**Hand-over after the visit to the excavation team**

The customer is a small private team entering a lunar digging contest. They want one self-driving backhoe rover that digs lunar soil simulant and empties it into a bin. They will build and maintain it themselves, so we need one unit and no series. They pay for it themselves: a middle-priced machine, where money goes to what makes it dig.

What it has to do:
- Carry 20 kg of simulant a load. The simulant weighs about 1.5 kg per litre and lies loose and level.
- Move at least 150 kg into the bin in a 30-minute run, with nobody touching it.
- Empty over an upright bin wall whose rim is 1 m above the floor. The rover may drive up against the wall.
- Not tip over with a full bucket.
- Drive at 0.2 m/s or more on the loose bed, steer, and clear ruts 60 mm high.

Limits:
- 80 kg at most, ready to run, batteries and wiring included. This is a contest rule and it will be weighed.
- At the start, with the arm drawn in, it must stand inside a floor area of 1.5 m by 1.0 m and be under 1.8 m high.
- 12 V supply on board, enough for half an hour. No cable to the outside.
- A red emergency stop button, at least 50 mm across, that a bystander can hit without standing where the arm points. It must stop all motion without relying on software.

Surroundings: indoors and dry, but the simulant is a fine, abrasive dust that gets into everything. The rover has to notice the bin and the walls by itself.

They also want a board with the team's name, readable from behind.

They have access to ordinary job shops. Processes and suppliers are ours to choose.

## Design

**What the run asks for**

150 kg at 20 kg a load is eight loads in 30 minutes, or 225 s each. That is slow enough for electric screws. A load is 20 / 1.5 = 13.3 litres. The loaded rover weighs 100 kg, so I size the structure for that, and for 20 kg held 1300 mm ahead of the slew axis.

The mass limit rules out ballast. Stability has to come from where the rover stands.

**Dig beside, empty ahead**

An arm fixed fore and aft would be lighter, but the rover would have to turn for every load. With a slewing turret it need not turn: it digs beside itself and empties ahead. I accept the bearing's 2.6 kg. The controller stops slewing at 135° to the right and 90° to the left, so the arm does not point straight back. The stop button goes at that end, at the left corner.

The range scanner needs a clear view, so it stands on a mast at the front. The boom therefore goes right down only when slewed aside, and digging is done at 125° to the right.

Four wheels carry a bolted frame of 25 x 25 x 3 tube. The front pair is large, 330 x 156 mm, and driven. The rear pair steers ±30° through a tie rod. Skid steering would scrub sideways in loose soil. Each front motor gives 45 N m at 14 rpm: 2 x 45 / 0.165 = 545 N of push, against about 245 N if the bed resists with a quarter of the weight. The speed is 14 / 60 x 2π x 0.165 = 0.24 m/s.

Two jacks steady the rover. Each presses down a hinged leg whose pad stands 250 mm ahead of the front axle, which moves the tipping line forward from 190 to 440 mm. The pads end at 480 mm and the front bump button at 529 mm, so the jacks can go down with the rover against the bin.

**Getting over the rim**

The cutting edge swings 342 mm from the bucket's pivot, so the pivot must be at least 1342 mm high. With the boom foot at 495 mm, a 975 mm boom at 62° and a 405 mm stick 7.5° above level, the pivot is at 495 + 861 + 53 = 1409 mm. The edge passes 67 mm over the rim at any bucket angle. An 850 mm boom at the same angles would leave it 44 mm below. The pivot is then 781 mm ahead, 252 mm inside the wall.

The bucket is 600 mm wide. One stroke is about 500 mm long and 64 mm deep at most, 45 mm on average: 0.5 x 0.045 x 0.6 = 13.5 litres. The folds of its shell lie inside the edge's path, so the edge cuts and the shell does not drag.

**Moving the arm**

A gearmotor at the boom's pivot would have to hold over 400 N m and would be heavy. I use one family of bought linear actuators: 1000 N, 18 mm/s, self-locking, so no joint needs a brake.

- *Boom.* The load takes 20 x 9.81 x 1.378 = 270 N m, and about 15 kg of arm at 1 m another 147. The lever is 244 mm near level. Two actuators would have to give 855 N each before any digging force; four give 427 N each, and I estimate 490 N in the worst pose.
- *Stick.* Two actuators run from the boom to the bucket's pivot shaft. Their lever falls to 88 mm with the stick open. I estimate 900 N each there, the thinnest margin in the arm. They span 407 to 615 mm, and a 250 mm stroke would end at 605, so the stroke is 300.
- *Bucket.* The load's moment is 196 N x 0.225 m = 44 N m, on a lever of 38 mm at worst. Three actuators, one over each stick tube, give 114 N m.

The boom is two 25 x 30 x 3 tubes of 6061-T6. The weakest section is at the bolt hole 480 mm from the foot: about 130 N m a tube on 1600 mm³ is 81 MPa. The boom pivots between two 40 mm posts, welded to bases that are dowelled to the turret plate.

**Turning it**

The load and arm tilt the slew bearing with about 390 N m. On a 124 mm track that is 2 x 390 / 0.124 = 6.3 kN, and the crossed roller bearing has a static rating of 50.9 kN. Its open middle takes the harness through a 32 mm bore. With 225° of travel, a slack loop replaces slip rings.

A worm motor of 16 N m drives it by chain, 13 to 65 teeth, which gives 80 N m less losses. On a floor tilted 5° the arm needs about 34 N m. At the motor's peak the chain pulls 1520 N, 34.5 mm above the motor's face. Unsupported, that bends the 12 mm shaft with about 310 MPa, so the pinion runs in its own ball bearing 15 mm under the chain.

If the controller failed, nothing else would end the swing. So a dog under the sprocket meets a fixed stop on the deck 3° past each limit. The motor's peak of 150 N m presses them together with 150 / 0.088 = 1.7 kN. That bends the dog's foot with about 140 MPa, so the dog is 7075 like the sprocket, which yields at about 500 MPa.

**Making one of it**

For a single unit nothing may need a costly mould. Tubes and angles are sawn and drilled in jigs; plates are laser cut and folded from 5052, or drilled from 6061. Welding softens 6061, so the frame is bolted, with turned sleeves round the M6 bolts to keep the tubes from crushing. Only the posts, the bucket and the steel steering knuckles are welded. Pins and shafts are steel, and the front wheel shafts are ground C45: half the loaded rover at 171 mm from the bearing gives 84 N m, or 107 MPa at 20 mm. The two covers are vacuum formed over simple plugs.

To save mass, the keel, the side plates, the tie rod and the turret's plywood board have windows, and the large sprocket is 7075 aluminium. Two upright bars beside the turret and a round tube along the right sill complete the frame.

**Dust, current and stopping**

All rolling bearings are sealed, and the arm's main pivots run dry in composite bushes. The electronics lie on a tray between the rails, under a taped cover closed by foam at both ends.

Six 12 V packs of 5 Ah give 30 Ah, which is 60 A for half an hour. The nine arm actuators take 54 A at full load and the wheels 40 A, and the rover drives or digs, not both. The controller holds the sum under 85 A, below the 90 A of the pack fuses. The stop button has a 60 mm head and opens the main contactor's coil circuit, with no software in between.

**Putting it together**

The frame is bolted on a flat table, then come axles, jacks, steering and electronics. The slew unit is built on the bench, with its chain tensioned, and goes on whole. The chassis leads are laid, and the arm's leads plugged in at their inner ends, before the covers close; boom, stick and bucket follow, then the arm's leads are tied along it. The packs unplug for charging, and each actuator has its own plug.

**Check against the brief**

- 20 kg a load: met on paper, since the shell holds 33 litres and the stick's actuators need 900 of their 1000 N, but one stroke cuts only 0.2 litres more than a load needs, so some loads may take a second; digging force to be tested.
- 150 kg in 30 minutes: I estimate under two minutes a load against 225 s; to be tested.
- 1 m rim: met, 67 mm over on firm ground; if the tyres sink, opening the stick to its limit adds 134 mm.
- Not tipping: missed at full reach. Square to the side, I estimate that 10 kg would tip it. With the legs down, a full bucket is allowed to 1300 mm ahead, 1000 mm at the digging angle and 850 mm square to the side; with them up, only to 550 mm. The controller weighs the load by the lift actuators' current, and outside these limits it only draws in, lowers and empties. Lowering carries a load that is higher than the boom's foot further out, so it first draws such a load in, and lowers it only within these limits, but sets one below the foot straight down; and from leaving the ground until emptied, every bucket counts as full at least, even if the current says less. To be tested.
- Jacks: met on paper. Half the rover on one pad already asks 490 x 590 / 277 = 1044 N of an actuator that pushes with 1000 N. As the arm slews, one pad can come to carry nearly the whole loaded rover, and at rest never more: 981 x 590 / 277 = 2090 N. The screw only has to hold this, not lift it, but if it gives way the rover can tip. So both jacks have actuators with a holding load rated at 3000 N. The leg is then bent with about 180 MPa at the clevis's bolts, against a yield of 240 MPa; both are to be tested.
- Speed: 0.24 m/s without slip, which keeps 0.2 m/s only while the tyres slip less than about 17%; to be tested. Ruts: 70 mm is clear under the raised pads, which is enough unless the tyres sink more than 10 mm; to be tested, and if they do, the legs must hang higher. Steering: ±30° at the rear wheels; to be tested on the bed.
- 80 kg: about 78 kg without the harness, which may use up nearly all the rest. To be weighed; if it is over, mass must come off, first from the 10 mm turret plate, which has no windows.
- Floor area: met, 1276 x 897 mm over the bump buttons and the bar behind the right front tyre, against 1500 x 1000 mm. Height: met, about 1.6 m against 1.8 m.
- 12 V: met by the six packs on board, with no cable to the outside. Half an hour: to be tested; 30 Ah is enough only if the arm does not work at full load throughout, since slewing and electronics draw current too.
- Stop button: met, 60 mm against 50 mm, and within reach of someone standing straight behind, where the arm does not point. At 135° to the left the bucket would pass over the button, so the left limit is 90°. If the controller fails, the fixed stops end the swing at 138° to the right and 93° to the left, and at either the bucket stays about 230 mm from the button. They withstand the slew motor's peak; running into them at full speed with a full bucket is to be tested.
- Dust sealing: to be tested. Self-driving, and noticing the bin and the walls: the scanner and three bump switches are fitted, but the software isn't in the model yet; to be written and tested.
- Name board: missed until it bears the name. The board is fitted, white and facing the rear, but the model has no lettering; the team has to give the name as it should read.
- Cost: not costed; bought parts and shop work have to be priced before ordering.

**It can still tip at full reach**

Only the controller keeps a full bucket within the limits above; if it fails, the rover can tip. How it draws in and lowers a load, the jacks' hold and the slew stops all have to be tested before release. The miss itself stays open: it takes outriggers that stand wider than the tyres, or a limit on reach that needs no software. The team has yet to be asked whether the controller's limits are enough for them.

design.py (build123d, millimetres) builds the pieces and their assembly, and ends with product, the parts list, where each made piece names the folder of its shop programs. Its other words: bodies: what moves as one, the first standing still; joins: how the copies of a body hold; joints: a tree, each at 0 in the pose drawn; loops: pins that close a linkage; couples: gears, screws, belts and cables; rolls: how it runs on the floor; cables: drawn only; order: each copy with the way it comes from, and how far; show: about six seconds of the product at work; along: threaded on before the wire is fixed; digs: goes into the ground; carries: the load of its use; yearly: how many are made in a year; spec: the ratings, loads, sizes and flows of such a product; drives: what moves each axis; tools: tool points with their payload; tolerances: datums, sizes and fits that matter, by piece. Part 1 of 4:

FILE: design.py
"""Backhoe rover for lunar soil simulant: four tyres, a slewing turret, a twin-tube boom, a three-tube stick and one wide bucket.

+x is the end with the large wheels, +y is left, and the origin lies on the floor under the slew axis.
"""

import math
from contextlib import contextmanager
from functools import cache

from build123d import *


# ---- Holes, fits and stock
PITCH = {3: 0.5, 4: 0.7, 5: 0.8, 6: 1, 8: 1.25, 10: 1.5, 12: 1.75}  # metric coarse
CLEAR = {3: 3.4, 4: 4.5, 5: 5.5, 6: 6.6, 8: 9, 10: 11}  # clearance holes, ISO 273 medium
LEAD_IN = 0.4  # chamfer of bores, spigots and shaft ends
PLAY = 0.2  # end play of a pivot, each side
FIT = 0.05  # running clearance, taken off the shaft
PIVOT, BUSH_SEAT, BUSH_FLANGE, BUSH_LIP, BUSH_LENGTH, BUSH_PRESS = 12, 14, 20, 1, 9, 0.06  # main pivots, in flanged composite bushes
PIN, PIN_HOLE = 10, 10.2  # actuator pins: ISO 7379 shoulder screws
RIVET, RIVET_HOLE = 4, 4.2
DOWEL, DOWEL_LONG = 8, 16  # ISO 2338
LAND, RELIEF = 1.2, {8: 2, 10: 3, 12: 3}  # at the shoulder of a threaded end: a plain land that centres the washer, then the relief
TUBE, WALL = 25, 3  # square frame tube
ARM_DEEP = 30  # boom and stick tubes are 25 wide and 30 deep
HALF = TUBE / 2
TAPE = 0.2
CRUSH, CRUSH_SEAT, CRUSH_EDGE = 10, 10.2, 0.2  # crush tubes round the M6 bolts that cross a box section
GROMMET_WALL, GROMMET_LIP, GROMMET_FLANGE = 2, 2.5, 2
WINDOW_WEB, WINDOW_R = 12, 5  # windows that lighten hidden plates: what stays round them, and their corners

# ---- Frame
RAIL_Y, RAIL_UNDER, RAIL_REAR, RAIL_FRONT = 180, 150, -715, 95
RAIL_Z, RAIL_TOP, RAIL_IN, RAIL_OUT = RAIL_UNDER + HALF, RAIL_UNDER + TUBE, RAIL_Y - HALF, RAIL_Y + HALF
CROSS_Z = RAIL_UNDER - HALF
CROSS_XS, FRONT_CROSS_X, REAR_CROSS_X = (-372, -150), 52.5, -665
SILL_Y, SILL_REAR, SILL_FRONT = 230, -400, 17
STRAP_T, STRAP_WIDE, STRAP_OUT = 3, 35, 268
STRAP_UNDER = CROSS_Z - HALF - STRAP_T
SLEEVE_REAR, SLEEVE_BOLTS = -108, (-90, -55)  # round tube along the right sill
SCRAPER, SCRAPER_END, SCRAPER_X = 20, -465, 8  # angle behind the right front tyre
UPRIGHT_XS, UPRIGHT_T, UPRIGHT_TOP, UPRIGHT_BOLT = (-33, -187), 3, 375, 17  # right, left
HOOP_X, HOOP_T, HOOP_TOP, HOOP_WIDE, HOOP_FOOT, HOOP_BOLTS, PLACARD_SCREW_Y = -612, 4, 464, 16, 48, 22, 150
PLACARD_WIDE, PLACARD_T, PLACARD_FACE, PLACARD_FLAP = 410, 1, (-44, -130), (72, -66)  # lower edges, from the top of the hoop
FEELER_X, FEELER_LONG, FEELER_DROP, FEELER_WIDE, FEELER_T = -698, 42, 22, 14, 2  # it ends short of the bump buttons
STOP_AT, STOP_HOLE, STOP_HEAD, STOP_T = (-582, 240, 372), 22.3, 60, 4  # emergency stop: it faces up beside the placard, at the end to which the arm does not swing
BEND = {1: 1.5, 2: 3, 2.5: 3, 3: 4, 4: 5}  # inside radius by thickness

# ---- Batteries
PACK, PACK_REAR, PACK_ROW = (27, 253, 53), -686, 5  # two sticks of five NiMH C cells (IEC HR14, 26.2 x 50) in a sleeve; five packs stand on edge, and a sixth lies on them
PACK_FRONT, PACK_TOP = PACK_REAR + PACK_ROW * PACK[0], RAIL_UNDER + PACK[2]
PACK_XS = [PACK_REAR + (k + 0.5) * PACK[0] for k in range(PACK_ROW)]
PACK_TRAY_T, PACK_TIE_Y, PACK_TAPE, PACK_TAPE_Y = 2, 70, (42, 26), 101

# ---- Rear axle
REAR_X, REAR_D, REAR_W, REAR_Y, REAR_BEAD, REAR_RIM_W = -590, 265, 88, 299, 102, 56  # tyre 4.10/3.50-4
REAR_HUB, REAR_HUB_Y, STUB, STUB_THREAD, STUB_THREAD_L, STUB_COLLAR = 60, 252, 16, 12, 19, 24
BEAM_Z, KINGPIN_Y, BEAM_END = CROSS_Z - PACK_TRAY_T, 222, 234
LUG_T, LUG_R, LUG_GAP = 6, 14, HALF + BUSH_LIP + PLAY
WEB_Y, WEB_T, WEB_WIDE, WEB_HIGH = 240, 8, 40, 52
STEER_ARM, STEER_LOCK, STEER_PIN_Y, STEER_STUD_D, STEER_STUD_HIGH = 72, 30, -110, 20, 15
THRUST_WASHER = (10.1, 16, 1)  # DIN 988; steering arm, washer and tie rod take 19 of the pin's 20
TIE_ROD_T, TIE_ROD_WIDE, TIE_ROD_Z = 12, 24, BEAM_Z - LUG_GAP + THRUST_WASHER[2] + PLAY
STEER_X = REAR_X + STEER_ARM
TIE_ROD_WINDOW, TIE_ROD_WINDOW_WIDE = (-60, 190), 12  # from y to y; the steering actuator's thrust bends the rod there with 73 MPa

# ---- Front axle
FRONT_X, FRONT_D, FRONT_W, FRONT_Y, FRONT_BEAD, FRONT_RIM_W = 190, 330, 156, 354, 156, 128  # tyre 13 x 6.50-6
AXLE_Z, SHAFT, SHAFT_GROUND, SHAFT_IN, FRONT_HUB, FRONT_HUB_Y = FRONT_D / 2, 20, 19.96, 9, 76, 288
SHAFT_OUT, SHAFT_TAP, SHAFT_TAP_DEEP = FRONT_HUB_Y + FRONT_HUB - 1, 8, 20
HUB_WASHER, HUB_WASHER_T = 32, 4
KEY, KEY_LONG, KEY_DEEP, KEY_ROOM = 6, 40, 3.5, 2.8  # DIN 6885 A
UNIT_BOLTS, UNIT_FLANGE, UNIT_HIGH, UNIT_RING = 90, 12, 33.3, 28.2  # UCFL204
GRUB, GRUB_LONG, GRUB_Z, GRUB_TURNS = 6, 5, 28.5, (120, 240)
GEARBOX_Y, GEARBOX_WIDE, WORM_X, TRAVEL_CAN, TRAVEL_HIGH, TRAVEL_SCREWS = 94, 76, 55, 70, 165, (62, 58)
KEY_YS = (GEARBOX_Y, FRONT_HUB_Y + FRONT_HUB / 2)
DECK_UNDER, SIDE_T, SIDE_REAR, SIDE_FRONT, SIDE_FLANGE, FLANGE_Y = 225, 4, -157, 470, 33, 146
SIDE_BOLTS, SLEW_DECK_SCREWS, FRONT_DECK_BOLTS = (-120, -50), (-125, -20, 100), (150, 330, 440)
KEEL_T, KEEL_FRONT, KEEL_SCREW_X, KEEL_TAP_DEEP = 12, 320, 150, 16
NOSE_X, NOSE_HIGH = FRONT_X + 65, 40  # side plates and keel taper from here to this height
UNIT_SEAT, KEEL_EYE, WINDOW_TOP, SIDE_WINDOW_FRONT = 126, 48, 203, 440  # plate left whole for a bearing, the hole between the inner two, and the windows' ends
FRONT_DECK_T, FRONT_DECK_REAR, FRONT_DECK_FRONT, FRONT_LIP = 4, 125, 497, 78
FRONT_DECK_TOP = DECK_UNDER + FRONT_DECK_T
FRONT_BUMP_Z, BUMP_PLUG = 185, 16  # bump switch in the deck's lip
BUMP_BODY, BUMP_TRAVEL, BUMP_CAP = 12, 3, 17
DECK_CABLE_HOLE, DECK_CABLE_X, DECK_CABLE_Y = 30, 222, 30
SIDE_SLOT, SIDE_SLOT_AT = (80, 24), (10, 194)  # way for the jack's lead

# ---- Mast and front hood
MAST_X, MAST_TOP, SHELF, SHELF_LEGS, SHELF_T, SHELF_BOLT, SCANNER_SCREWS = 268, 620, 50, (40, 30), 3, 18, (24, 40)
FOOT, FOOT_HIGH, FOOT_T, FOOT_SCREW, FOOT_BOLT = 25, 40, 4, 16, 28  # angle feet of the mast
FILM = 1
HOOD = [(FRONT_DECK_TOP, 201, 470, 157), (335, 206, 452, 151), (436, 211, 402, 145), (506, 215, 328, 58)]  # z, rear, front, half width
HOOD_R, HOOD_FLANGE, HOOD_NECK, HOOD_NECK_HIGH = 22, (184, 487), 44, 20
HOOD_SCREWS = [(x, y) for x in (192, 479) for y in (-35, 35)]
HOOD_WAY = (262, 0.6)  # hole for the scanner's lead in the right slope of the roof: x, and its share of the way up
DOME = [(47, 0), (47, 24), (51, 50), (47, 85), (49, 120), (53, 155), (47, 185), (46, 208), (18, 228)]  # radius, height
DOME_WALL, DOME_TAPE, NECK_TAPE = 1.5, (185, 208), (0, 24)

# ---- Rear cover and what lies under it
COVER_REAR, COVER_FRONT, COVER_EDGE, COVER_TOP, COVER_RIDGE = -452, -185, 10, 236, (-430, 96)  # ridge: rear end, half width
BOWL_X, BOWL_R, BOWL_TOP, COVER_HOLE = -334, 86, 274, 13
TRAY_T, TRAY_FRONT, TRAY_GAP, TRAY_BOLT_Y = 3, -138, 0.3, 70
TRAY_TOP = RAIL_UNDER + TRAY_T
DRIVER, DRIVER_SCREWS, DRIVER_PITCH, DRIVER_ROWS, SOCKET_DEEP = (80, 60, 21), 68, 13, (-22, -9, 7), 3  # rows: outputs, supply, fuses
DRIVERS = {  # where each lies, and what hangs on its channels, from the rear forward
    "boom": ((-375, -122), ("lift rod 4", "lift rod 3", "lift rod 2", "lift rod 1")),
    "stick": ((-375, 122), ("left jack rod", "right fold rod", "left fold rod", "right jack rod")),
    "bucket": ((-260, 122), ("curl rod 1", "curl rod 2", "curl rod 3", "steering rod")),
    "travel": ((-260, -122), ("slew motor", "left motor", "right motor")),
}
DRIVER_INPUTS = {"plus": -5, "minus": 5, "serial": 20}
CONTACTOR, CONTACTOR_AT, CONTACTOR_SCREWS = (40, 66, 52), (-402, 42), 56
FUSES, FUSES_AT, FUSES_SCREWS, FUSE_PITCH = (46, 98, 30), (-405, -41), 88, 11
COMPUTER, COMPUTER_AT, COMPUTER_SCREWS, COMPUTER_PORTS = (70, 116, 30), (-326, 0), 106, (12, 24)
SOCKETS = {"supply": (-30, -36), "computer": (-30, -24), "right bump": (-30, -13), "drivers": (-30, -2), "left bump": (-30, 9), "front bump": (-30, 22), "coil": (-30, 36),
           "right wheel": (30, -34), "slew": (30, -17), "tilt": (30, 1), "left wheel": (30, 20), "stop": (30, 36), "usb": (0, -50)}  # on the controller board
BOARD, BOARD_AT, BOARD_HOLES, BOARD_HOLE, BOARD_T, STANDOFF = (76, 110), (-240, 0), (66, 100), 3.2, 1.6, 8
FOAM_T, FOAM_PROUD = 10, 0.4  # walls of closed-cell foam, stuck to tray and cover, shut both ends of the bay; each is slit from its edge to each hole to take the leads
FRONT_WAYS = {  # each lead's hole in the bulkhead: y, z, diameter
    **{f"lift rod {k}": (11 * k - 55, 216, 5) for k in (1, 2, 3, 4)}, **{f"curl rod {k}": (11 * k, 205, 5) for k in (1, 2, 3)},
    "right fold rod": (11, 216, 5), "left fold rod": (22, 216, 5), "right jack rod": (-66, 206, 5), "left jack rod": (40, 194, 5),
    "right motor": (-100, 193, 6), "left motor": (-100, 204, 6), "slew motor": (-100, 215, 5), "scanner": (-156, 174, 4), "front bump": (8, 194, 2.5),
    **{name: (SOCKETS[name][1], 183, diameter) for name, diameter in (("right wheel", 3), ("slew", 3), ("tilt", 4), ("left wheel", 3))},
}
REAR_WAYS = {  # and in the rear seal
    **{f"pack {k}": (FUSES_AT[1] + (k - 3) * FUSE_PITCH, 164, 5) for k in range(PACK_ROW + 1)},
    "right bump": (-160, 168, 2.5), "stop": (139, 168, 5), "steering rod": (149, 160.5, 5), "left bump": (160, 168, 2.5),
}

# ---- Slew drive
SLEW_DECK_T, SLEW_DECK_REAR, SLEW_DECK_FRONT, SLEW_DECK_BORE = 8, -182, 120, 72
SLEW_DECK_ARM, SLEW_DECK_WAIST, SLEW_DECK_EAR = 36, -105, (-140, -126)  # its rear edge: y of the motor's arm, x beside it, and the corner of the ear for the right rear screw
SHIM_T, SHIM_D, SHIM_BORE, SHIM_PILOT = 2, 114, 60, 4
SLEW_BORE, SLEW_OD, SLEW_HIGH, SLEW_TRACK, SLEW_SINK = 80, 165, 22, 124, 5.4  # crossed roller bearing
SLEW_INNER_PCD, SLEW_OUTER_PCD, SLEW_SCREWS = 97, 148, 10
SLEW_DECK_TOP = DECK_UNDER + SLEW_DECK_T
SLEW_UNDER = SLEW_DECK_TOP + SHIM_T
CHAIN_PITCH, ROLLER, CHAIN_LINKS, WHEEL_TEETH, PINION_TEETH, SPROCKET_T = 9.525, 6.35, 78, 65, 13, 5  # ISO 606 06B-1
SPROCKET_Z, SPROCKET_BORE, RING_HIGH, RING_BORE, RING_SPIGOT = SLEW_UNDER + SLEW_HIGH, 134, 20, 124, 4
RING_DOWELS, NEST_DOWELS = (18, 198), (18, 138, 258)  # degrees round the ring, and round the sprocket
PINION_BEARING, PINION_SHAFT, PINION_HUB, PINION_LONG, PINION_SCREW_Z = 150, 12, 28, 35, -4.5  # its bearing from the slew axis in degrees
PINION_KEY, PINION_KEY_ROOM, PINION_JOURNAL = 4, 1.8, 25.01  # DIN 6885; k5 for the bearing
SUPPORT, SUPPORT_RING, SUPPORT_SHOULDER = (25, 37, 7), 28.8, 34  # sealed ball bearing 6805-2RS under the pinion's teeth: bore, outside, width
SUPPORT_SEAT = 37.02  # H7; the outer ring is bonded in
SLEW_BOX, SLEW_BOX_HIGH, SLEW_BOX_SCREWS, SLEW_BOX_TAP, CHAIN_TAKE_UP = 70, 44, 52, 14, 8
SLEW_CAN, SLEW_CAN_LONG, SLEW_CAN_AT = 56, 115, (20, -29)
CARRIER, CARRIER_T, TENSION_X, TENSION_Z, TENSION_EAR, TENSION_LONG = 66, 15, 42, 5, (18, 12), 20  # it slides with the motor, pushed by a set screw in its ear
CARRIER_TOP = SLEW_DECK_TOP + CARRIER_T
CABLE_TUBE, CABLE_BORE, CABLE_FLANGE, CABLE_FLANGE_T, CABLE_PCD = 40, 32, 64, 4, 52
ENCODER_D, ENCODER_HIGH, ENCODER_FLAT, FLAT_LONG = 76, 18, 18.5, 22
TETHER_T, TETHER_HIGH, TETHER_WIDE, TETHER_SCREWS = 0.4, 7, 12, 104  # spring coupling that keeps the encoder's case from turning
ENCODER_UNDER = DECK_UNDER - TETHER_HIGH - ENCODER_HIGH
SLEW_LIMITS, DIG_SLEW = (-135, 90), -125  # the boom goes right down only beside the rover; elsewhere the controller stops it above the mast, the hood and the jacks
SLEW_SPARE = 3  # degrees past its limits at which fixed stops end the swing: a dog under the sprocket meets a stop on the deck
DOG, DOG_AT, DOG_HALF, DOG_HIGH, DOG_FOOT, DOG_SCREWS = (83, 93), 198, 5, 21, (14.5, 5), (88, 10)  # radii, degrees round the sprocket, half width in degrees, height; foot: half width, thickness; screws: radius, degrees to each side
SLEW_STOP, SLEW_STOP_HALF, SLEW_STOP_HIGH, SLEW_STOP_SCREWS = (84, 112), 12, 10, (102, 7.5)  # it stays under the sprocket's dowels
SLEW_STOP_TURNS = [DOG_AT + limit + math.copysign(SLEW_SPARE + DOG_HALF + SLEW_STOP_HALF, limit) for limit in SLEW_LIMITS]

# ---- Turret
TURRET_T, PLY_T, TURRET_REAR, TURRET_FRONT, TURRET_HALF, TURRET_R = 10, 12, -125, 115, 158, 10
TURRET_UNDER = SPROCKET_Z + SPROCKET_T + RING_HIGH
TURRET_TOP = TURRET_UNDER + TURRET_T
PLY_SCREWS = [(x, y) for x in (-105, 30) for y in (-98, 98)]
PLY_WINDOWS, PLY_WINDOW_Y, PLY_WINDOW_WIDE = ((-90, 15), (45, 100)), 119, 48  # each from x to x
POST, POST_TOP, POST_BASE, POST_BASE_T, POST_SCREWS = 40, 522, (86, 50), 8, (68, 30)
POST_UNDER = TURRET_TOP + POST_BASE_T
CLEVIS_T, CLEVIS_LONG, CLEVIS_PIN, CLEVIS_SCREWS, CLEVIS_R = 2.5, 50, 22, 34, 11

# ---- Linear actuators, 12 V, 1000 N
EYE, ROD, BARREL, GEARCASE, MOTOR_OFFSET, MOTOR_CAN = 24, 20, (34, 28), (40, 14, 44), 40, (36, 85)  # gear case: width, underside, top
DEAD_LENGTH, WIPER, WIPER_GAP = 105, 9, 15  # pin to pin less the stroke
STROKES = {"Boom": 275, "Stick": 300, "Bucket": 250, "Jack": 200, "Steering": 100}
GEARCASE_R, COVER_SCREWS, PLUG, PLUG_LONG = 15, [(x, side * y) for x, y in ((-50, 8), (-24, 14)) for side in (-1, 1)], 11, 6
SWITCH_MARGIN = 0.5  # degrees past a joint's range at which the adjustable end switches of its actuators are set

# ---- Boom
BOOM_FOOT, BOOM_LONG, BOOM_ANGLE, BOOM_RANGE, BOOM_Y, ARM_END = (-78, 495), 975, 82, (10, 90), 98, 16
BOOM_SWING = [limit - BOOM_ANGLE for limit in BOOM_RANGE]
POST_Y = BOOM_Y + HALF + BUSH_LIP + PLAY + POST / 2
LIFT_X, LIFT_AT, LIFT_SPREAD, LIFT_SPACER = 85, 450, 44, 18  # the four lift actuators: feet, pin along the boom, each side of a tube
LIFT_YS = [side * BOOM_Y + step * LIFT_SPREAD for side in (-1, 1) for step in (-1, 1)]
YOKE_T, YOKE_WIDE, YOKE_BOLT = 3, 120, 30
BOOM_TIE_AT, BOOM_TIE, TIE_BOLT = 868, 20, 12
STUD_AT, STUD_D, STUD_SEAT, STUD_PAD, STUD_PAD_T, STUD_PAD_HOLE, FOLD_Y = 738, 22, 18, 36, 10, 18.5, 182  # outriggers of the stick actuators
BOOM_SENSOR_AT, TIES_AT, TOP_TIE_AT, LEAD = 640, (150, 260, 350, 520, 600, 680), 945, 5.2  # room for one lead
LOOM_TIES_AT, LOOM_LINE = (775, 840, 885), (BOOM_Y + 6, ARM_DEEP / 2 + 28)  # where the loom stands off the boom, to pass the cross tie
POST_RUN, POST_TIE_Z = 390, 428  # between these heights the loom lies on the left post's back, inside the circle that the jacks leave free

# ---- Stick
STICK_ANGLE, STICK_RANGE, STICK_LONG, STICK_REAR, STICK_Y = -22.5, (-2, 70), 405, -94, 143
STICK_YS = (-STICK_Y, 0, STICK_Y)
CURL_AT, CHEEK_T, CHEEK_PIN, CHEEK_BOLTS = -88, 2.5, 47, (10, 48)  # rear pins of the bucket actuators
STICK_TIES_AT, STICK_TIE_T, STICK_SENSOR_AT = (110, 232), 4, 262
STICK_TAPE_AT, BOOM_TAPE, STICK_TAPE, POST_TAPE = 200, 46, 34, 16
SENSOR, SENSOR_SCREWS, SENSOR_FOOT = (32, 26, 16), 42, 3
SHAFT_THREAD, STUD_THREAD_L, EYE_THREAD, EYE_THREAD_L = 10, 18, 8, 13

# ---- Bucket
BUCKET_TILT, BUCKET_RANGE, BUCKET_WIDE, SKIN = 3, (-7, 113), 600, 2
# From the top of the back wall round to the lip. The folds lie on a spiral, 299, 323 and 330 from the pivot, inside the edge's 342; the lip has 14 degrees of relief.
BUCKET_TOP, FACETS, FOLDS = (29, -28), (195, 108, 112, 160, 42), (49, 49, 34, 12)
BAND_Y, BAND_WIDE, RIM, LIP, LIP_T, LIP_BACK, LIP_PROUD, LIP_RIVETS = 125, 100, 18, 42, 3, 18, 12, (-260, -200, -40, 40, 200, 260)
EAR_T, EAR_LEVER, EAR_ANGLE, EAR_DOWN, EAR_TAB = 6, 80, 12, 92, 6
EAR_BORE, EAR_PLAY = 12.2, 1.8  # room for what welding leaves: on the pivot's shaft, and each side of a stick tube
EAR_IN = HALF + BUSH_LIP + EAR_PLAY
EAR_YS = [y + side * (EAR_IN + EAR_T / 2) for y in STICK_YS for side in (-1, 1)]
EAR_OUT = STICK_Y + EAR_IN + EAR_T
BUCKET_SENSOR_AT = (82, -70)  # down the back wall, and across

# ---- Jacks: each presses down a leg whose pad stands 250 ahead of the front axle
JACK_POST_X, JACK_PIN_Z, JACK_RANGE, JACK_DROP, GUIDE_T, GUIDE_SWING = 80, 445, (0, 9), 6.8, 4, 6
LEG_X, LEG_Z, LEG_LONG, CLEAT_GAP = CROSS_XS[1], 103, 590, HALF + 0.5
PAD_D, PAD_T, PAD_HIGH, PAD_DISH = 80, 4, 18, 5  # the sole is a shallow cone, so that it lies flat with the leg down
JACK_Y, JACK_X = RAIL_OUT + HALF, JACK_POST_X + CHEEK_PIN

# ---- Frames of the links: x runs along each
BOOM = Pos(BOOM_FOOT[0], 0, BOOM_FOOT[1]) * Rot(0, -BOOM_ANGLE, 0)
STICK = Pos((BOOM * Pos(BOOM_LONG, 0, 0)).position) * Rot(0, -STICK_ANGLE, 0)
BUCKET = Pos((STICK * Pos(STICK_LONG, 0, 0)).position) * Rot(0, -BUCKET_TILT, 0)
LEG = Pos(LEG_X, 0, LEG_Z)
EAR_PIN = (EAR_LEVER * math.cos(math.radians(EAR_ANGLE)), EAR_LEVER * math.sin(math.radians(EAR_ANGLE)))
UP, DOWN, LEFT, RIGHT, FORE, AFT = (Vector(way) for way in ((0, 0, 1), (0, 0, -1), (0, 1, 0), (0, -1, 0), (1, 0, 0), (-1, 0, 0)))
SIDES = {"right": -1, "left": 1}
BASE = (Align.CENTER, Align.CENTER, Align.MIN)
HANGING = (Align.CENTER, Align.CENTER, Align.MAX)


def pitch_radius(teeth):
    return CHAIN_PITCH / 2 / math.sin(math.pi / teeth)


def chain_centres():
    """The distance between the sprockets at which the chain is taut, and the slant of its runs in radians."""
    centres = SLEW_OD
    for _ in range(50):
        slant = math.asin((pitch_radius(WHEEL_TEETH) - pitch_radius(PINION_TEETH)) / centres)
        wrapped = WHEEL_TEETH * (0.5 + slant / math.pi) + PINION_TEETH * (0.5 - slant / math.pi)
        centres = (centres + (CHAIN_LINKS - wrapped) * CHAIN_PITCH / 2 / math.cos(slant)) / 2
    return centres, slant


CENTRES, SLANT = chain_centres()
PINION_AT = Vector(CENTRES, 0).rotate(Axis.Z, PINION_BEARING)
RUN = CENTRES * math.cos(SLANT) / CHAIN_PITCH  # pitches in one straight run
WHEEL_PHASE = PINION_BEARING + 90 - math.degrees(SLANT)  # a tooth gap of each sprocket holds a roller
PINION_PHASE = WHEEL_PHASE - (math.ceil(RUN) - RUN) * 360 / PINION_TEETH


# ---- Shared features


def strip(points, thickness, radius=None):
    """The section of a bent sheet: points follow one face, and the sheet lies to their left."""
    radius = radius or BEND[thickness]
    face = [Vector(*p) for p in points]
    lefts = [(b - a).normalized().rotate(Axis.Z, 90) for a, b in zip(face, face[1:])]
    corners = list(zip(lefts[:1] + lefts, lefts + lefts[-1:]))
    back = [p + (a + b) * thickness / (1 + a.dot(b)) for p, (a, b) in zip(face, corners)]
    with BuildSketch() as section:
        with BuildLine():
            Polyline(*face, *back[::-1], close=True)
        make_face()
        for p, q, (a, b) in list(zip(face, back, corners))[1:-1]:
            inner, outer = (q, p) if a.cross(b).Z > 0 else (p, q)
            fillet(section.vertices().sort_by_distance(inner)[0], radius)
            fillet(section.vertices().sort_by_distance(outer)[0], radius + thickness)
    return section.sketch


def outline(points, radius=0):
    """A polygon, with rounded corners if a radius is given."""
    with BuildSketch() as shape:
        with BuildLine():
            Polyline(*points, close=True)
        make_face()
        if radius:
            fillet(shape.vertices(), radius)
    return shape.sketch


def at(x, y, z, up=UP, along=None):
    """A place whose z axis points up the given way."""
    return Plane((x, y, z), x_dir=along or (UP if up.X else FORE), z_dir=up).location


def tube(start, end, bolted=(), down=(), across=(), deep=TUBE, wide=TUBE):
    """A length of box section along x. bolted: see BOLTED. down and across: other holes (x, diameter) along z and along y. Bush seats get a lead-in."""
    with BuildPart() as bar:
        with BuildSketch(Plane.YZ.offset(start)):
            Rectangle(wide, deep)
            Rectangle(wide - 2 * WALL, deep - 2 * WALL, mode=Mode.SUBTRACT)
        extrude(amount=end - start)
        for x, wall in bolted:
            with Locations(at(x, wall.Y * wide / 2, wall.Z * deep / 2, wall)):
                CounterBoreHole(CLEAR[6] / 2, CRUSH_SEAT / 2, WALL + 1)
        for holes, walls in ((down, [Plane.XY.offset(deep / 2), Plane.YX.offset(deep / 2)]), (across, [Plane.XZ.offset(wide / 2), Plane.ZX.offset(wide / 2)])):
            for x, d in holes:
                with Locations(*[Pos(x, 0, 0) * wall.location for wall in walls]):
                    if d in (BUSH_SEAT, PIVOT):
                        CounterSinkHole(d / 2, d / 2 + LEAD_IN, WALL + 1, 90)
                    else:
                        Hole(d / 2, WALL + 1)
    return bar.part


def angle_bar(start, end, legs, thickness, in_foot=(), in_upright=()):
    """An angle along x with its heel on the axis, the foot along +y and the upright along +z. Holes are (x, distance from the heel, diameter)."""
    with BuildPart() as bar:
        with BuildSketch(Plane.YZ.offset(start)):
            Rectangle(legs[0], thickness, align=Align.MIN)
            Rectangle(thickness, legs[1], align=Align.MIN)
        extrude(amount=end - start)
        for x, y, d in in_foot:
            with Locations((x, y, 0)):
                Hole(d / 2)
        for x, z, d in in_upright:
            with Locations(Pos(x, 0, z) * Rot(90, 0, 0)):
                Hole(d / 2)
    return bar.part


def turned(profile):
    """A round piece about z from its half section of (radius, z)."""
    with BuildPart() as piece:
        with BuildSketch(Plane.XZ):
            add(outline(profile))
        revolve(axis=Axis.Z)
    return piece.part


def spacer(outside, bore, length, edge=LEAD_IN):
    with BuildPart() as sleeve:
        Cylinder(outside / 2, length, align=BASE)
        Hole(bore / 2)
        chamfer(sleeve.edges().filter_by(GeomType.CIRCLE), edge)
    return sleeve.part


def both(value):
    return (-value, value)


def toward(wall, *stations):
    return [(x, wall) for x in stations]


def rail_bolts(outward):
    return toward(DOWN, REAR_CROSS_X, REAR_X, *CROSS_XS, FRONT_CROSS_X) + toward(outward, *HOOP_BOLT_XS, JACK_POST_X) + toward(-outward, *SIDE_BOLTS)


def jack_post_bolts(inward):
    return toward(inward, *CHEEK_BOLTS, JACK_PIN_Z - RAIL_Z) + toward(DOWN, JACK_PIN_Z - CROSS_Z)


HOOP_BOLT_XS = [HOOP_X + step for step in both(HOOP_BOLTS / 2)]
BOOM_BOLTS = [(LIFT_AT + YOKE_BOLT, DOWN), (BOOM_TIE_AT, UP)]
BOLTED = {  # each M6 bolt through a box section: its station, and the wall that is opened for its crush tube, which faces the piece that is bolted on
    "Right rail": rail_bolts(RIGHT),
    "Left rail": rail_bolts(LEFT) + toward(RIGHT, *[STEER_X + step for step in both(CLEVIS_SCREWS / 2)]),
    "Cross member": toward(UP, *both(RAIL_Y), *both(TRAY_BOLT_Y)),
    "Front cross member": toward(UP, *both(RAIL_Y)) + toward(RIGHT, 0, *both(JACK_Y)),
    "Rear cross member": toward(UP, *both(RAIL_Y)),
    "Rear beam": toward(UP, *both(RAIL_Y)),
    "Right sill": toward(DOWN, *CROSS_XS, SCRAPER_X) + toward(UP, UPRIGHT_XS[0] + UPRIGHT_BOLT) + toward(RIGHT, *SLEEVE_BOLTS),
    "Left sill": toward(DOWN, *CROSS_XS) + toward(UP, UPRIGHT_XS[1] - UPRIGHT_BOLT),
    "Right jack post": jack_post_bolts(LEFT),
    "Left jack post": jack_post_bolts(RIGHT),
    "Jack leg": toward(UP, *[JACK_X - LEG_X + step for step in both(CLEVIS_SCREWS / 2)]) + toward(DOWN, LEG_LONG),
    "Mast": toward(UP, FOOT_BOLT, MAST_TOP - FRONT_DECK_TOP - SHELF_BOLT),
    "Right boom tube": BOOM_BOLTS,
    "Left boom tube": BOOM_BOLTS,
    "Stick tube": toward(DOWN, *STICK_TIES_AT) + toward(LEFT, *[CURL_AT + x for x in CHEEK_BOLTS]),
}


# ---- Frame


def make_right_rail():
    return tube(RAIL_REAR, RAIL_FRONT, BOLTED["Right rail"])


def make_left_rail():
    return tube(RAIL_REAR, RAIL_FRONT, BOLTED["Left rail"])


def make_cross_member():
    return tube(*both(SILL_Y - HALF), BOLTED["Cross member"])


def make_front_cross_member():
    return tube(*both(SILL_Y - HALF), BOLTED["Front cross member"])


def make_rear_cross_member():
    return tube(*both(RAIL_OUT), BOLTED["Rear cross member"])


def make_right_sill():
    return tube(SILL_REAR, SILL_FRONT, BOLTED["Right sill"])


def make_left_sill():
    return tube(SILL_REAR, SILL_FRONT, BOLTED["Left sill"])


def make_sill_strap():
    with BuildPart() as strap:
        with BuildSketch():
            with Locations((0, (RAIL_IN + STRAP_OUT) / 2)):
                RectangleRounded(STRAP_WIDE, STRAP_OUT - RAIL_IN, 2)
        extrude(amount=STRAP_T)
        with Locations((0, RAIL_Y), (0, SILL_Y)):
            Hole(CLEAR[6] / 2)
    return strap.part


def make_sill_sleeve():
    with BuildPart() as sleeve:
        with BuildSketch(Plane.YZ.offset(SLEEVE_REAR)):
            Circle(HALF)
            Circle(HALF - WALL, mode=Mode.SUBTRACT)
        extrude(amount=SILL_FRONT - SLEEVE_REAR)
        with Locations(*[Pos(x, 0, 0) * Rot(90, 0, 0) for x in SLEEVE_BOLTS]):
            Hole(CLEAR[6] / 2)
    return sleeve.part


def make_side_bar():
    """Its upright leg lies against the end of the sill, so one bolt holds it square."""
    return angle_bar(SCRAPER_END, HALF - SILL_Y, (SCRAPER, SCRAPER), WALL, [(-SILL_Y, SILL_FRONT + WALL - SCRAPER_X, CLEAR[6])])


def make_upright_bar():
    base, high = SILL_Y + HALF - RAIL_OUT - 2, UPRIGHT_TOP - RAIL_UNDER
    with BuildPart() as bar:
        with BuildSketch(Plane.XZ):
            add(strip([(0, high), (0, 0), (UPRIGHT_BOLT + 12, 0)], UPRIGHT_T))
        extrude(amount=-base)
        with BuildSketch(Plane.YZ):  # gusset, step and blade
            add(outline([(16, high), (16, 92), (23, 92), (23, 62), (base, 62), (base, high)]))
        extrude(amount=UPRIGHT_T, mode=Mode.SUBTRACT)
        with Locations((UPRIGHT_BOLT, HALF, UPRIGHT_T)):
            Hole(CLEAR[6] / 2, UPRIGHT_T)
    return bar.part


def make_placard_hoop():
    out = RAIL_OUT + HOOP_T
    with BuildPart() as hoop:
        with BuildSketch(Plane.YZ):
            add(strip([(out, RAIL_UNDER), (out, HOOP_TOP), (-out, HOOP_TOP), (-out, RAIL_UNDER)], HOOP_T))
        extrude(amount=HOOP_FOOT / 2, both=True)
        with BuildSketch(Plane.XZ):  # the legs widen toward their feet
            half = [(HOOP_FOOT / 2, RAIL_UNDER), (HOOP_FOOT / 2, RAIL_TOP), (HOOP_WIDE / 2, HOOP_TOP - TUBE), (HOOP_WIDE / 2, HOOP_TOP)]
            add(outline(half + [(-x, z) for x, z in half[::-1]]))
        extrude(amount=out, both=True, mode=Mode.INTERSECT)
        with Locations(*[at(x, 0, RAIL_Z, RIGHT) for x in both(HOOP_BOLTS / 2)]):
            Hole(CLEAR[6] / 2)
        with Locations(*[(0, y, HOOP_TOP) for y in both(PLACARD_SCREW_Y)]):
            Hole(CLEAR[4] / 2, HOOP_T)
    return hoop.part


def make_stop_bracket():
    """Stands outside the hoop's left leg, on the same two bolts."""
    (x, y, top), out, half = STOP_AT, RAIL_OUT + HOOP_T + STOP_T, HOOP_FOOT / 2
    with BuildPart() as bracket:
        with BuildSketch(Plane.YZ.offset(HOOP_X)):
            add(strip([(out, RAIL_UNDER), (out, top - STOP_T), (y + half, top - STOP_T)], STOP_T))
        extrude(amount=x - HOOP_X + HOOP_FOOT, both=True)
        with BuildSketch(Plane.XZ):
            middle = [(HOOP_X, RAIL_UNDER), (HOOP_X, RAIL_TOP), (x, top - TUBE), (x, top)]
            add(outline([(along + half, z) for along, z in middle] + [(along - half, z) for along, z in middle[::-1]]))
        extrude(amount=-y - half, mode=Mode.INTERSECT)
        with Locations(*[at(bolt, out, RAIL_Z, LEFT) for bolt in HOOP_BOLT_XS]):
            Hole(CLEAR[6] / 2, STOP_T)
        with Locations(STOP_AT):
            Hole(STOP_HOLE / 2, STOP_T)
    return bracket.part


def make_placard():
    ridge = HOOP_WIDE / 2 + 1
    with BuildPart() as placard:
        with BuildSketch(Plane.XZ):
            add(strip([PLACARD_FACE, (-ridge, 0), (ridge, 0), PLACARD_FLAP], PLACARD_T))
        extrude(amount=PLACARD_WIDE / 2, both=True)
        with Locations(*[(0, y, PLACARD_T) for y in both(PLACARD_SCREW_Y)]):
            Hole(CLEAR[4] / 2, PLACARD_T)
    return placard.part


def make_feeler():
    with BuildPart() as feeler:
        with BuildSketch(Plane.XZ):
            add(strip([(-FEELER_LONG, -FEELER_DROP), (2 - FEELER_LONG, 0), (8, 0)], FEELER_T))
        extrude(amount=FEELER_WIDE / 2, both=True)
        with Locations((-13.5, 0, FEELER_T)):
            with GridLocations(9, 0, 4, 1):
                Hole(CLEAR[4] / 2, FEELER_T)
    return feeler.part


def make_battery_tray():
    with BuildPart() as tray:
        with BuildSketch():
            with Locations(((PACK_REAR + PACK_FRONT) / 2, 0)):
                RectangleRounded(PACK_FRONT - PACK_REAR, 2 * RAIL_OUT, 3)
            with Locations((FEELER_X + 6, 0)):
                RectangleRounded(30, 24, 4)  # tab for the feeler
        extrude(amount=PACK_TRAY_T)
        with Locations(*[(x, y) for x in (REAR_CROSS_X, REAR_X) for y in both(RAIL_Y)]):
            Hole(CLEAR[6] / 2)
        with Locations((FEELER_X, 0)):
            Hole(CLEAR[4] / 2)
    return tray.part


def make_electronics_tray():
    """The bay's floor, from rail to rail and notched for the side plates. It is thick enough to be tapped, and to take the drivers' heat."""
    wide, notch = RAIL_IN - TRAY_GAP, SIDE_REAR - 3
    half = [(COVER_REAR, wide), (notch, wide), (notch, wide - SIDE_T - 1), (TRAY_FRONT, wide - SIDE_T - 1)]
    with BuildPart() as tray:
        with BuildSketch():
            add(outline(half + [(x, -y) for x, y in half[::-1]]))
        extrude(amount=TRAY_T)
        with Locations(*[(x, y) for x in CROSS_XS for y in both(TRAY_BOLT_Y)]):
            Hole(CLEAR[6] / 2)
        with Locations(*unit_screws()):
            Hole(1.5)  # tapped M3
        with Locations(BOARD_AT):
            with GridLocations(*BOARD_HOLES, 2, 2):
                Hole(1.5)  # tapped M3
    return tray.part


def unit_screws():
    """Where the drivers, the contactor, the fuse block and the computer are screwed to the tray."""
    drivers = [(x + step, y) for (x, y), _ in DRIVERS.values() for step in both(DRIVER_SCREWS / 2)]
    others = ((CONTACTOR_AT, CONTACTOR_SCREWS), (FUSES_AT, FUSES_SCREWS), (COMPUTER_AT, COMPUTER_SCREWS))
    return drivers + [(x, y + step) for (x, y), pitch in others for step in both(pitch / 2)]


def foam_wall(half, ways):
    """Across the bay, from x = 0 forward. half: its left side, as (y, z)."""
    with BuildPart() as wall:
        with BuildSketch(Plane.YZ):
            add(outline(half + [(-y, z) for y, z in half[::-1]]))
            for y, z, diameter in ways.values():
                with Locations((y, z)):
                    Circle(diameter / 2, mode=Mode.SUBTRACT)
        extrude(amount=FOAM_T)
    return wall.part


def make_bulkhead():
    """Fills the cover's open front."""
    ridge, top = COVER_RIDGE[1] - FILM, COVER_TOP - FILM + FOAM_PROUD
    return foam_wall([(RAIL_IN, TRAY_TOP), (RAIL_IN, RAIL_TOP + 2), (ridge + 2, top - 2), (ridge - 3, top)], FRONT_WAYS)


def make_rear_seal():
    """Lies between the tray and the cover's rear flange."""
    return foam_wall([(RAIL_IN, TRAY_TOP), (RAIL_IN, RAIL_TOP + FOAM_PROUD)], REAR_WAYS)


def make_controller_board():
    with BuildPart() as board:
        with BuildSketch():
            Rectangle(*BOARD)
        extrude(amount=BOARD_T)
        with GridLocations(*BOARD_HOLES, 2, 2):
            Hole(BOARD_HOLE / 2)
    return board.part


# ---- Rear axle


def make_rear_beam():
    return tube(*both(BEAM_END), BOLTED["Rear beam"], down=[(y, BUSH_SEAT) for y in both(KINGPIN_Y)])


def knuckle_plate(arm):
    """About the kingpin, with the edge that is welded to the web at +y."""
    with BuildPart() as plate:
        with BuildSketch():
            Circle(LUG_R)
            Rectangle(2 * LUG_R, WEB_Y - KINGPIN_Y, align=(Align.CENTER, Align.MIN))
            if arm:
                SlotCenterPoint((arm / 2, 0), (0, 0), TIE_ROD_WIDE)
        extrude(amount=LUG_T / 2, both=True)
        Hole(PIVOT / 2)
        if arm:
            with Locations((arm, 0)):
                Hole(PIN_HOLE / 2)
    return plate.part


def make_knuckle_lug():
    return knuckle_plate(0)


def make_steering_arm():
    return knuckle_plate(STEER_ARM)


def make_knuckle_web():
    with BuildPart() as web:
        with BuildSketch():
            RectangleRounded(WEB_WIDE, WEB_HIGH, 4)
        extrude(amount=WEB_T)
        with Locations((0, REAR_D / 2 - BEAM_Z)):
            Hole(STUB / 2 + 0.1)
    return web.part


def stub_axle_profile():
    """From the face of the web: spigot, collar, journal for the wheel's bearings, relief and M12 thread."""
    collar = REAR_HUB_Y - WEB_Y - WEB_T
    shoulder = collar + REAR_HUB + PLAY
    end, journal = shoulder + STUB_THREAD_L, (STUB - FIT) / 2
    return [(0, 1 - WEB_T), (STUB / 2 - LEAD_IN, 1 - WEB_T), (STUB / 2, 1 - WEB_T + LEAD_IN), (STUB / 2, 0), (STUB_COLLAR / 2, 0), (STUB_COLLAR / 2, collar),
            (journal, collar), (journal, shoulder - LEAD_IN), (journal - LEAD_IN, shoulder), *thread_end(STUB_THREAD, shoulder, end)]


def thread_end(size, shoulder, end):
    """The half section of a threaded end: land and relief at the shoulder, and a chamfer at the tip. The nuts on shoulders are tightened to 6 N m."""
    way, radius, pitch = 1 if end > shoulder else -1, size / 2, PITCH[size]
    root, land, relief = radius - 0.7 * pitch, shoulder + way * LAND, shoulder + way * (LAND + RELIEF[size])
    return [(radius, shoulder), (radius, land), (root, land), (root, relief), (radius, relief), (radius, end - way * 0.7 * pitch), (root, end), (0, end)]


def make_stub_axle():
    return turned(stub_axle_profile())


def make_tie_rod():
    with BuildPart() as rod:
        with BuildSketch():
            SlotCenterToCenter(2 * KINGPIN_Y, TIE_ROD_WIDE, rotation=90)
            with Locations((0, sum(TIE_ROD_WINDOW) / 2)):
                SlotOverall(TIE_ROD_WINDOW[1] - TIE_ROD_WINDOW[0], TIE_ROD_WINDOW_WIDE, rotation=90, mode=Mode.SUBTRACT)
        extrude(amount=TIE_ROD_T)
        with Locations(*[(0, y) for y in (*both(KINGPIN_Y), STEER_PIN_Y)]):
            Hole(PIN_HOLE / 2)
    return rod.part


def steering_stud_profile():
    """From the tie rod's top: a shank that a nut draws tight in the tie rod, the body, and the journal for the actuator's eye."""
    shank, body, low, top = (PIN - FIT) / 2, STEER_STUD_D / 2, 0.5 - TIE_ROD_T, STEER_STUD_HIGH + EYE + 2 * PLAY
    return [*thread_end(EYE_THREAD, low, low - EYE_THREAD_L)[::-1], (shank - LEAD_IN, low), (shank, low + LEAD_IN), (shank, 0), (body, 0), (body, STEER_STUD_HIGH),
            (shank, STEER_STUD_HIGH), (shank, top), *thread_end(EYE_THREAD, top, top + EYE_THREAD_L)]


def make_steering_stud():
    return turned(steering_stud_profile())


def make_clevis():
    wide = HALF + CLEVIS_T
    with BuildPart() as clevis:
        with BuildSketch(Plane.YZ):
            add(strip([(-wide, CLEVIS_PIN + CLEVIS_R), (-wide, 0), (wide, 0), (wide, CLEVIS_PIN + CLEVIS_R)], CLEVIS_T))
        extrude(amount=CLEVIS_LONG / 2, both=True)
        with BuildSketch(Plane.XZ) as cheek:
            add(outline([(-CLEVIS_LONG / 2, 0), (CLEVIS_LONG / 2, 0), (CLEVIS_LONG / 2, 15), (0, CLEVIS_PIN + 15), (-CLEVIS_LONG / 2, 15)]))
            fillet(cheek.vertices().sort_by(Axis.Y)[-1], CLEVIS_R + 2)
        extrude(amount=wide, both=True, mode=Mode.INTERSECT)
        with Locations(Pos(0, 0, CLEVIS_PIN) * Rot(90, 0, 0)):
            Hole(PIN_HOLE / 2)
        with GridLocations(CLEVIS_SCREWS, 0, 2, 1):
            Hole(CLEAR[6] / 2)
    return clevis.part


# ---- Front axle


def nose_window(low, tip, front):
    """Ahead of the wheel bearing, in a plate whose lower edge rises from low toward its tip."""
    rear, slope = FRONT_X + UNIT_SEAT / 2, (DECK_UNDER - NOSE_HIGH - low) / (tip - NOSE_X)
    return outline([*[(x, low + WINDOW_WEB * math.hypot(1, slope) + (x - NOSE_X) * slope) for x in (rear, front)], (front, WINDOW_TOP), (rear, WINDOW_TOP)], WINDOW_R)


def make_right_side_plate():
    """Carries the outer wheel bearing and, on its flange, both decks. y is measured from the rail's inner face."""
    low = AXLE_Z - 36
    with BuildPart() as plate:
        with BuildSketch(Plane.YZ.offset(SIDE_REAR)):
            add(strip([(SIDE_FLANGE, DECK_UNDER), (0, DECK_UNDER), (0, low)], SIDE_T))
        extrude(amount=SIDE_FRONT - SIDE_REAR)
        with BuildSketch(Plane.XZ):
            add(outline([(SIDE_REAR, low), (SIDE_REAR, RAIL_UNDER), (FRONT_X - 95, RAIL_UNDER), (FRONT_X - 65, low)]))
            add(outline([(NOSE_X, low), (SIDE_FRONT, DECK_UNDER - NOSE_HIGH), (SIDE_FRONT, low)]))
            add(nose_window(low, SIDE_FRONT, SIDE_WINDOW_FRONT))
            with Locations(SIDE_SLOT_AT):
                SlotOverall(*SIDE_SLOT)
            with Locations((FRONT_X, AXLE_Z)):
                Circle(18)
                with GridLocations(UNIT_BOLTS, 0, 2, 1):
                    Circle(CLEAR[10] / 2)
            with Locations(*[(x, RAIL_Z) for x in (*SIDE_BOLTS, JACK_POST_X)]):
                Circle(CLEAR[6] / 2)
        extrude(amount=-SIDE_T, mode=Mode.SUBTRACT)
        with Locations(*[(x, RAIL_IN - FLANGE_Y, DECK_UNDER) for x in SLEW_DECK_SCREWS + FRONT_DECK_BOLTS]):
            Hole(CLEAR[6] / 2, SIDE_T)
    return plate.part


def make_left_side_plate():
    return mirror(make_right_side_plate(), Plane.XZ)


def keel_screws():
    return (KEEL_SCREW_X, *[MAST_X + step for step in both(HALF + FOOT_SCREW)])


def make_keel():
    """Carries both inner wheel bearings, back to back, and the middle of the front deck."""
    rear, low = FRONT_CROSS_X + HALF, CROSS_Z - HALF
    with BuildPart() as keel:
        with BuildSketch(Plane.XZ):
            add(outline([(rear, low), (NOSE_X, low), (KEEL_FRONT, DECK_UNDER - NOSE_HIGH), (KEEL_FRONT, DECK_UNDER), (rear, DECK_UNDER)], 2))
            add(nose_window(low, KEEL_FRONT, KEEL_FRONT - WINDOW_WEB), mode=Mode.SUBTRACT)
            with Locations((rear + WINDOW_WEB, RAIL_UNDER)):
                RectangleRounded(FRONT_X - UNIT_SEAT / 2 - rear - WINDOW_WEB, DECK_UNDER - WINDOW_WEB - RAIL_UNDER, WINDOW_R, align=Align.MIN, mode=Mode.SUBTRACT)
            with Locations((FRONT_X, AXLE_Z)):
                Circle(KEEL_EYE / 2, mode=Mode.SUBTRACT)
                with GridLocations(UNIT_BOLTS, 0, 2, 1):
                    Circle(CLEAR[10] / 2, mode=Mode.SUBTRACT)
        extrude(amount=KEEL_T / 2, both=True)
        with Locations(*[Pos(x, 0, DECK_UNDER) for x in keel_screws()], Pos(rear, 0, CROSS_Z) * Rot(0, -90, 0)):
            Hole(3, KEEL_TAP_DEEP)  # tapped M6
    return keel.part


def travel_motor_screws():
    return [(FRONT_X + WORM_X + dx, y + dy) for y in both(GEARBOX_Y) for dx in both(TRAVEL_SCREWS[0] / 2) for dy in both(TRAVEL_SCREWS[1] / 2)]


def make_front_deck():
    with BuildPart() as deck:
        with BuildSketch(Plane.XZ):
            add(strip([(FRONT_DECK_FRONT, FRONT_DECK_TOP - FRONT_LIP), (FRONT_DECK_FRONT, FRONT_DECK_TOP), (FRONT_DECK_REAR, FRONT_DECK_TOP)], FRONT_DECK_T))
        extrude(amount=RAIL_IN, both=True)
        with Locations(*[(FRONT_X + WORM_X, y) for y in both(GEARBOX_Y)]):
            Hole(TRAVEL_CAN / 2 + 0.5)
        with Locations(*[(DECK_CABLE_X, y) for y in both(DECK_CABLE_Y)]):
            Hole(DECK_CABLE_HOLE / 2)
        with Locations(*travel_motor_screws(), *[(x, 0) for x in keel_screws()], *[(x, y) for x in FRONT_DECK_BOLTS for y in both(FLANGE_Y)]):
            Hole(CLEAR[6] / 2)
        with Locations(*HOOD_SCREWS):
            Hole(2)  # tapped M4
        with BuildSketch(Plane.YZ.offset(FRONT_DECK_FRONT)):  # takes the bump switch's plug
            with Locations((0, FRONT_BUMP_Z)):
                Rectangle(TUBE - 2 * WALL, TUBE - 2 * WALL)
        extrude(amount=-FRONT_DECK_T, mode=Mode.SUBTRACT)
    return deck.part


def make_wheel_shaft():
    """Along z, measured from the middle of the rover."""
    with BuildPart() as shaft:
        with Locations((0, 0, SHAFT_IN)):
            Cylinder(SHAFT_GROUND / 2, SHAFT_OUT - SHAFT_IN, align=BASE)
        chamfer(shaft.edges().filter_by(GeomType.CIRCLE), 1)
        with BuildSketch(Plane.YZ.offset(SHAFT / 2 - KEY_DEEP)):
            with Locations(*[(0, z) for z in KEY_YS]):
                SlotOverall(KEY_LONG, KEY, rotation=90)
        extrude(amount=KEY_DEEP, mode=Mode.SUBTRACT)
        with Locations((0, 0, SHAFT_OUT)):
            Hole(SHAFT_TAP / 2, SHAFT_TAP_DEEP)  # tapped M8
    return shaft.part


def make_hub_washer():
    with BuildPart() as plate:
        Cylinder(HUB_WASHER / 2, HUB_WASHER_T, align=BASE)
        Hole(CLEAR[SHAFT_TAP] / 2)
    return plate.part


SPACERS = {  # outside, bore, length and, if it is smaller than usual, the chamfer
    "Wheel spacer": (28, SHAFT + 0.5, FRONT_HUB_Y - RAIL_IN - UNIT_HIGH),
    "Eye spacer": (20, PIN + 0.5, LIFT_SPACER),
    "Short crush tube": (CRUSH, CLEAR[6], TUBE - WALL, CRUSH_EDGE),
    "Long crush tube": (CRUSH, CLEAR[6], ARM_DEEP - WALL, CRUSH_EDGE),
    "Long apex spacer": (20, PIVOT + 0.5, BOOM_Y - TUBE - BUSH_LIP - PLAY),
    "Short apex spacer": (20, PIVOT + 0.5, STICK_Y - BOOM_Y - TUBE - BUSH_LIP - PLAY),
    "Bucket spacer": (20, PIVOT + 0.5, FOLD_Y - EYE / 2 - EAR_OUT - PLAY),
}


def make_wheel_spacer():
    return spacer(*SPACERS["Wheel spacer"])


def make_eye_spacer():
    return spacer(*SPACERS["Eye spacer"])


def make_short_crush_tube():
    return spacer(*SPACERS["Short crush tube"])


def make_long_crush_tube():
    return spacer(*SPACERS["Long crush tube"])


# ---- Jacks


def make_right_jack_post():
    """Along x from its top pin downward, like the stick's rear end."""
    return tube(STICK_REAR - CURL_AT, JACK_PIN_Z - CROSS_Z + HALF, BOLTED["Right jack post"], deep=ARM_DEEP)


def make_left_jack_post():
    return mirror(make_right_jack_post(), Plane.XZ)


def make_cheek():
    """Holds an actuator's rear pin, at the origin, over a 25 x 30 tube."""
    rear, front, low = STICK_REAR - CURL_AT, CHEEK_BOLTS[1] + 11, -CHEEK_PIN - 13
    with BuildPart() as cheek:
        with BuildSketch():
            add(outline([(-12, 0), (-12, -24), (rear, low), (front, low), (front, -32), (12, -24), (12, 0)]))
            Circle(12)
        extrude(amount=CHEEK_T)
        Hole(PIN_HOLE / 2)
        with Locations(*[(x, -CHEEK_PIN) for x in CHEEK_BOLTS]):
            Hole(CLEAR[6] / 2)
    return cheek.part


def make_jack_guide():
    """Slips over the jack's post and steadies the actuator's barrel, which swings a little fore and aft. y is measured from the jack."""
    rear, front, half = FRONT_CROSS_X - HALF, JACK_X + BARREL[1] / 2 + 10, BARREL[0] / 2 + 7
    with BuildPart() as guide:
        with BuildSketch():
            add(outline([(rear, -37), (JACK_POST_X + 10, -37), (JACK_POST_X + 30, -half), (front, -half), (front, half), (rear, half)], 4))
            with Locations((JACK_POST_X, 0)):
                Rectangle(ARM_DEEP + 0.4, TUBE + 0.4, mode=Mode.SUBTRACT)
            with Locations((JACK_X, 0)):
                RectangleRounded(BARREL[1] + GUIDE_SWING, BARREL[0] + 0.6, 8, mode=Mode.SUBTRACT)
            with Locations((FRONT_CROSS_X, RAIL_Y - JACK_Y)):
                Circle(CLEAR[6] / 2, mode=Mode.SUBTRACT)
        extrude(amount=GUIDE_T / 2, both=True)
    return guide.part

def make_jack_leg():
    """From its pivot forward. With the whole loaded rover on its pad it is bent by 310 N m, 180 MPa at the clevis's bolts."""
    return tube(-ARM_END, LEG_LONG + ARM_END, BOLTED["Jack leg"], across=[(0, PIN_HOLE)], deep=ARM_DEEP)


def make_leg_cleat():
    """One hangs each side of a leg, under the sill strap."""
    return angle_bar(*both(STRAP_WIDE / 2), (FOOT, FOOT_HIGH), FOOT_T, [(0, JACK_Y - RAIL_Y - CLEAT_GAP, CLEAR[6])], [(0, STRAP_UNDER - LEG_Z, PIN_HOLE)])


def jack_pad_profile():
    """From the leg's underside downward."""
    rim = PAD_DISH - PAD_HIGH
    return [(0, -PAD_HIGH), (6, -PAD_HIGH), (PAD_D / 2, rim), (PAD_D / 2, rim + PAD_T), (HALF, 0), (0, 0)]


def make_jack_pad():
    with BuildPart() as pad:
        add(turned(jack_pad_profile()))
        Hole(3)  # tapped M6
    return pad.part


# ---- Mast and covers


def make_mast():
    return tube(0, MAST_TOP - FRONT_DECK_TOP, BOLTED["Mast"])


def make_mast_foot():
    return angle_bar(-HALF, HALF, (FOOT, FOOT_HIGH), FOOT_T, [(0, FOOT_SCREW, CLEAR[6])], [(0, FOOT_BOLT, CLEAR[6])])


def make_scanner_shelf():
    """An angle that lies on the mast's top and hangs down behind it."""
    on_top = [(y, x + HALF + SHELF_T, CLEAR[3]) for x, y in scanner_screws()]
    return angle_bar(*both(SHELF / 2), SHELF_LEGS, SHELF_T, on_top, [(0, SHELF_BOLT + SHELF_T, CLEAR[6])])


def scanner_screws():
    return [(SCANNER_SCREWS[0] / 2, y) for y in both(SCANNER_SCREWS[1] / 2)]


@cache
def hood_form(grow=0, below=0):
    """The hood's outer form, grown all round; below carries its foot on downward."""
    with BuildPart() as form:
        for k, (z, rear, front, half) in enumerate(HOOD):
            rise = {0: -below, len(HOOD) - 2: 0.6 * grow, len(HOOD) - 1: grow}.get(k, 0)
            out = 0.4 * grow if k == len(HOOD) - 1 else grow  # the roof slopes
            with BuildSketch(Plane.XY.offset(z + rise)):
                with Locations(((rear - grow + front + out) / 2, 0)):
                    RectangleRounded(front - rear + grow + out, 2 * (half + out), HOOD_R + out)
        loft(ruled=True)
        fillet(form.edges().group_by(Axis.Z)[-1], 5 + grow)
    return form.part


def hood_neck(grow=0, above=0):
    with BuildPart() as neck:
        with Locations((MAST_X, 0, HOOD[-1][0] - 5)):
            high = HOOD_NECK_HIGH + 5 + above
            Cone(HOOD_NECK + grow, HOOD_NECK + grow - high * math.tan(math.radians(3)), high, align=BASE)
    return neck.part


def hood_way():
    """Where the scanner's lead passes the roof, with z pointing outward."""
    (low, *_, eave), (high, *_, ridge) = HOOD[-2:]
    x, share = HOOD_WAY
    return at(x, share * (eave - ridge) - eave, low + share * (high - low), Vector(0, low - high, eave - ridge).normalized())


def make_hood():
    with BuildPart() as hood:
        add(hood_form())
        add(hood_neck())
        with BuildSketch(Plane.XY.offset(FRONT_DECK_TOP)):
            with Locations((sum(HOOD_FLANGE) / 2, 0)):
                Rectangle(HOOD_FLANGE[1] - HOOD_FLANGE[0], 2 * RAIL_IN)
        extrude(amount=FILM)
        add(hood_form(-FILM, 1), mode=Mode.SUBTRACT)
        add(hood_neck(-FILM, 1), mode=Mode.SUBTRACT)
        with Locations(*[(x, y, FRONT_DECK_TOP + FILM) for x, y in HOOD_SCREWS]):
            Hole(CLEAR[4] / 2, FILM)
        with Locations(hood_way()):
            Hole(CLEAR[4] / 2, 2 * FILM)
    return hood.part


def make_scanner_dome():
    """Clear resin, polished on both faces so that the scanner sees through it."""
    inside = [(r - DOME_WALL, z) for r, z in DOME[:-1]] + [(DOME[-1][0] - 0.5, DOME[-1][1] - DOME_WALL - 0.3)]
    return turned([*DOME, (0, DOME[-1][1] + 4), (0, DOME[-1][1] + 4 - DOME_WALL), *inside[::-1]])


@cache
def cover_form(grow=0, below=0):
    """The rear cover's outer form, grown all round, which runs on past its open front."""
    rows = [(RAIL_TOP - below, COVER_REAR + COVER_EDGE, RAIL_OUT - COVER_EDGE - 12, 30, 80), (COVER_TOP + grow, *COVER_RIDGE, 70, 74)]
    with BuildPart() as form:
        for z, rear, half, radius, past in rows:
            with BuildSketch(Plane.XY.offset(z)):
                with Locations(((rear + COVER_FRONT + past) / 2, 0)):
                    RectangleRounded(COVER_FRONT + past - rear + 2 * grow, 2 * (half + grow), radius + grow)
        loft(ruled=True)
        fillet(form.edges().group_by(Axis.Z)[-1], 10 + grow)
        with BuildPart() as bowl:
            with Locations((BOWL_X, 0, COVER_TOP - 5)):
                Cone(BOWL_R + grow, BOWL_R - 5 + grow, BOWL_TOP - COVER_TOP + 5 + grow, align=BASE)
            fillet(bowl.edges().sort_by(Axis.Z)[-1], 8 + grow)
    return form.part


def make_rear_cover():
    with BuildPart() as cover:
        add(cover_form())
        with BuildSketch(Plane.XY.offset(RAIL_TOP)):
            with Locations(((COVER_REAR + COVER_FRONT) / 2, 0)):
                Rectangle(COVER_FRONT - COVER_REAR, 2 * RAIL_OUT)
        extrude(amount=FILM)
        add(cover_form(-FILM, 0.3), mode=Mode.SUBTRACT)
        split(bisect_by=Plane.YZ.offset(COVER_FRONT), keep=Keep.BOTTOM)
        with Locations(*[(CROSS_XS[0], y, RAIL_TOP + FILM) for y in both(RAIL_Y)]):
            Hole(COVER_HOLE / 2, FILM)  # over the heads of the rail bolts
    return cover.part


# ---- Slew drive


def slew_motor_screws():
    return [(PINION_AT.X + dx, PINION_AT.Y + dy) for dx in both(SLEW_BOX_SCREWS / 2) for dy in both(SLEW_BOX_SCREWS / 2)]
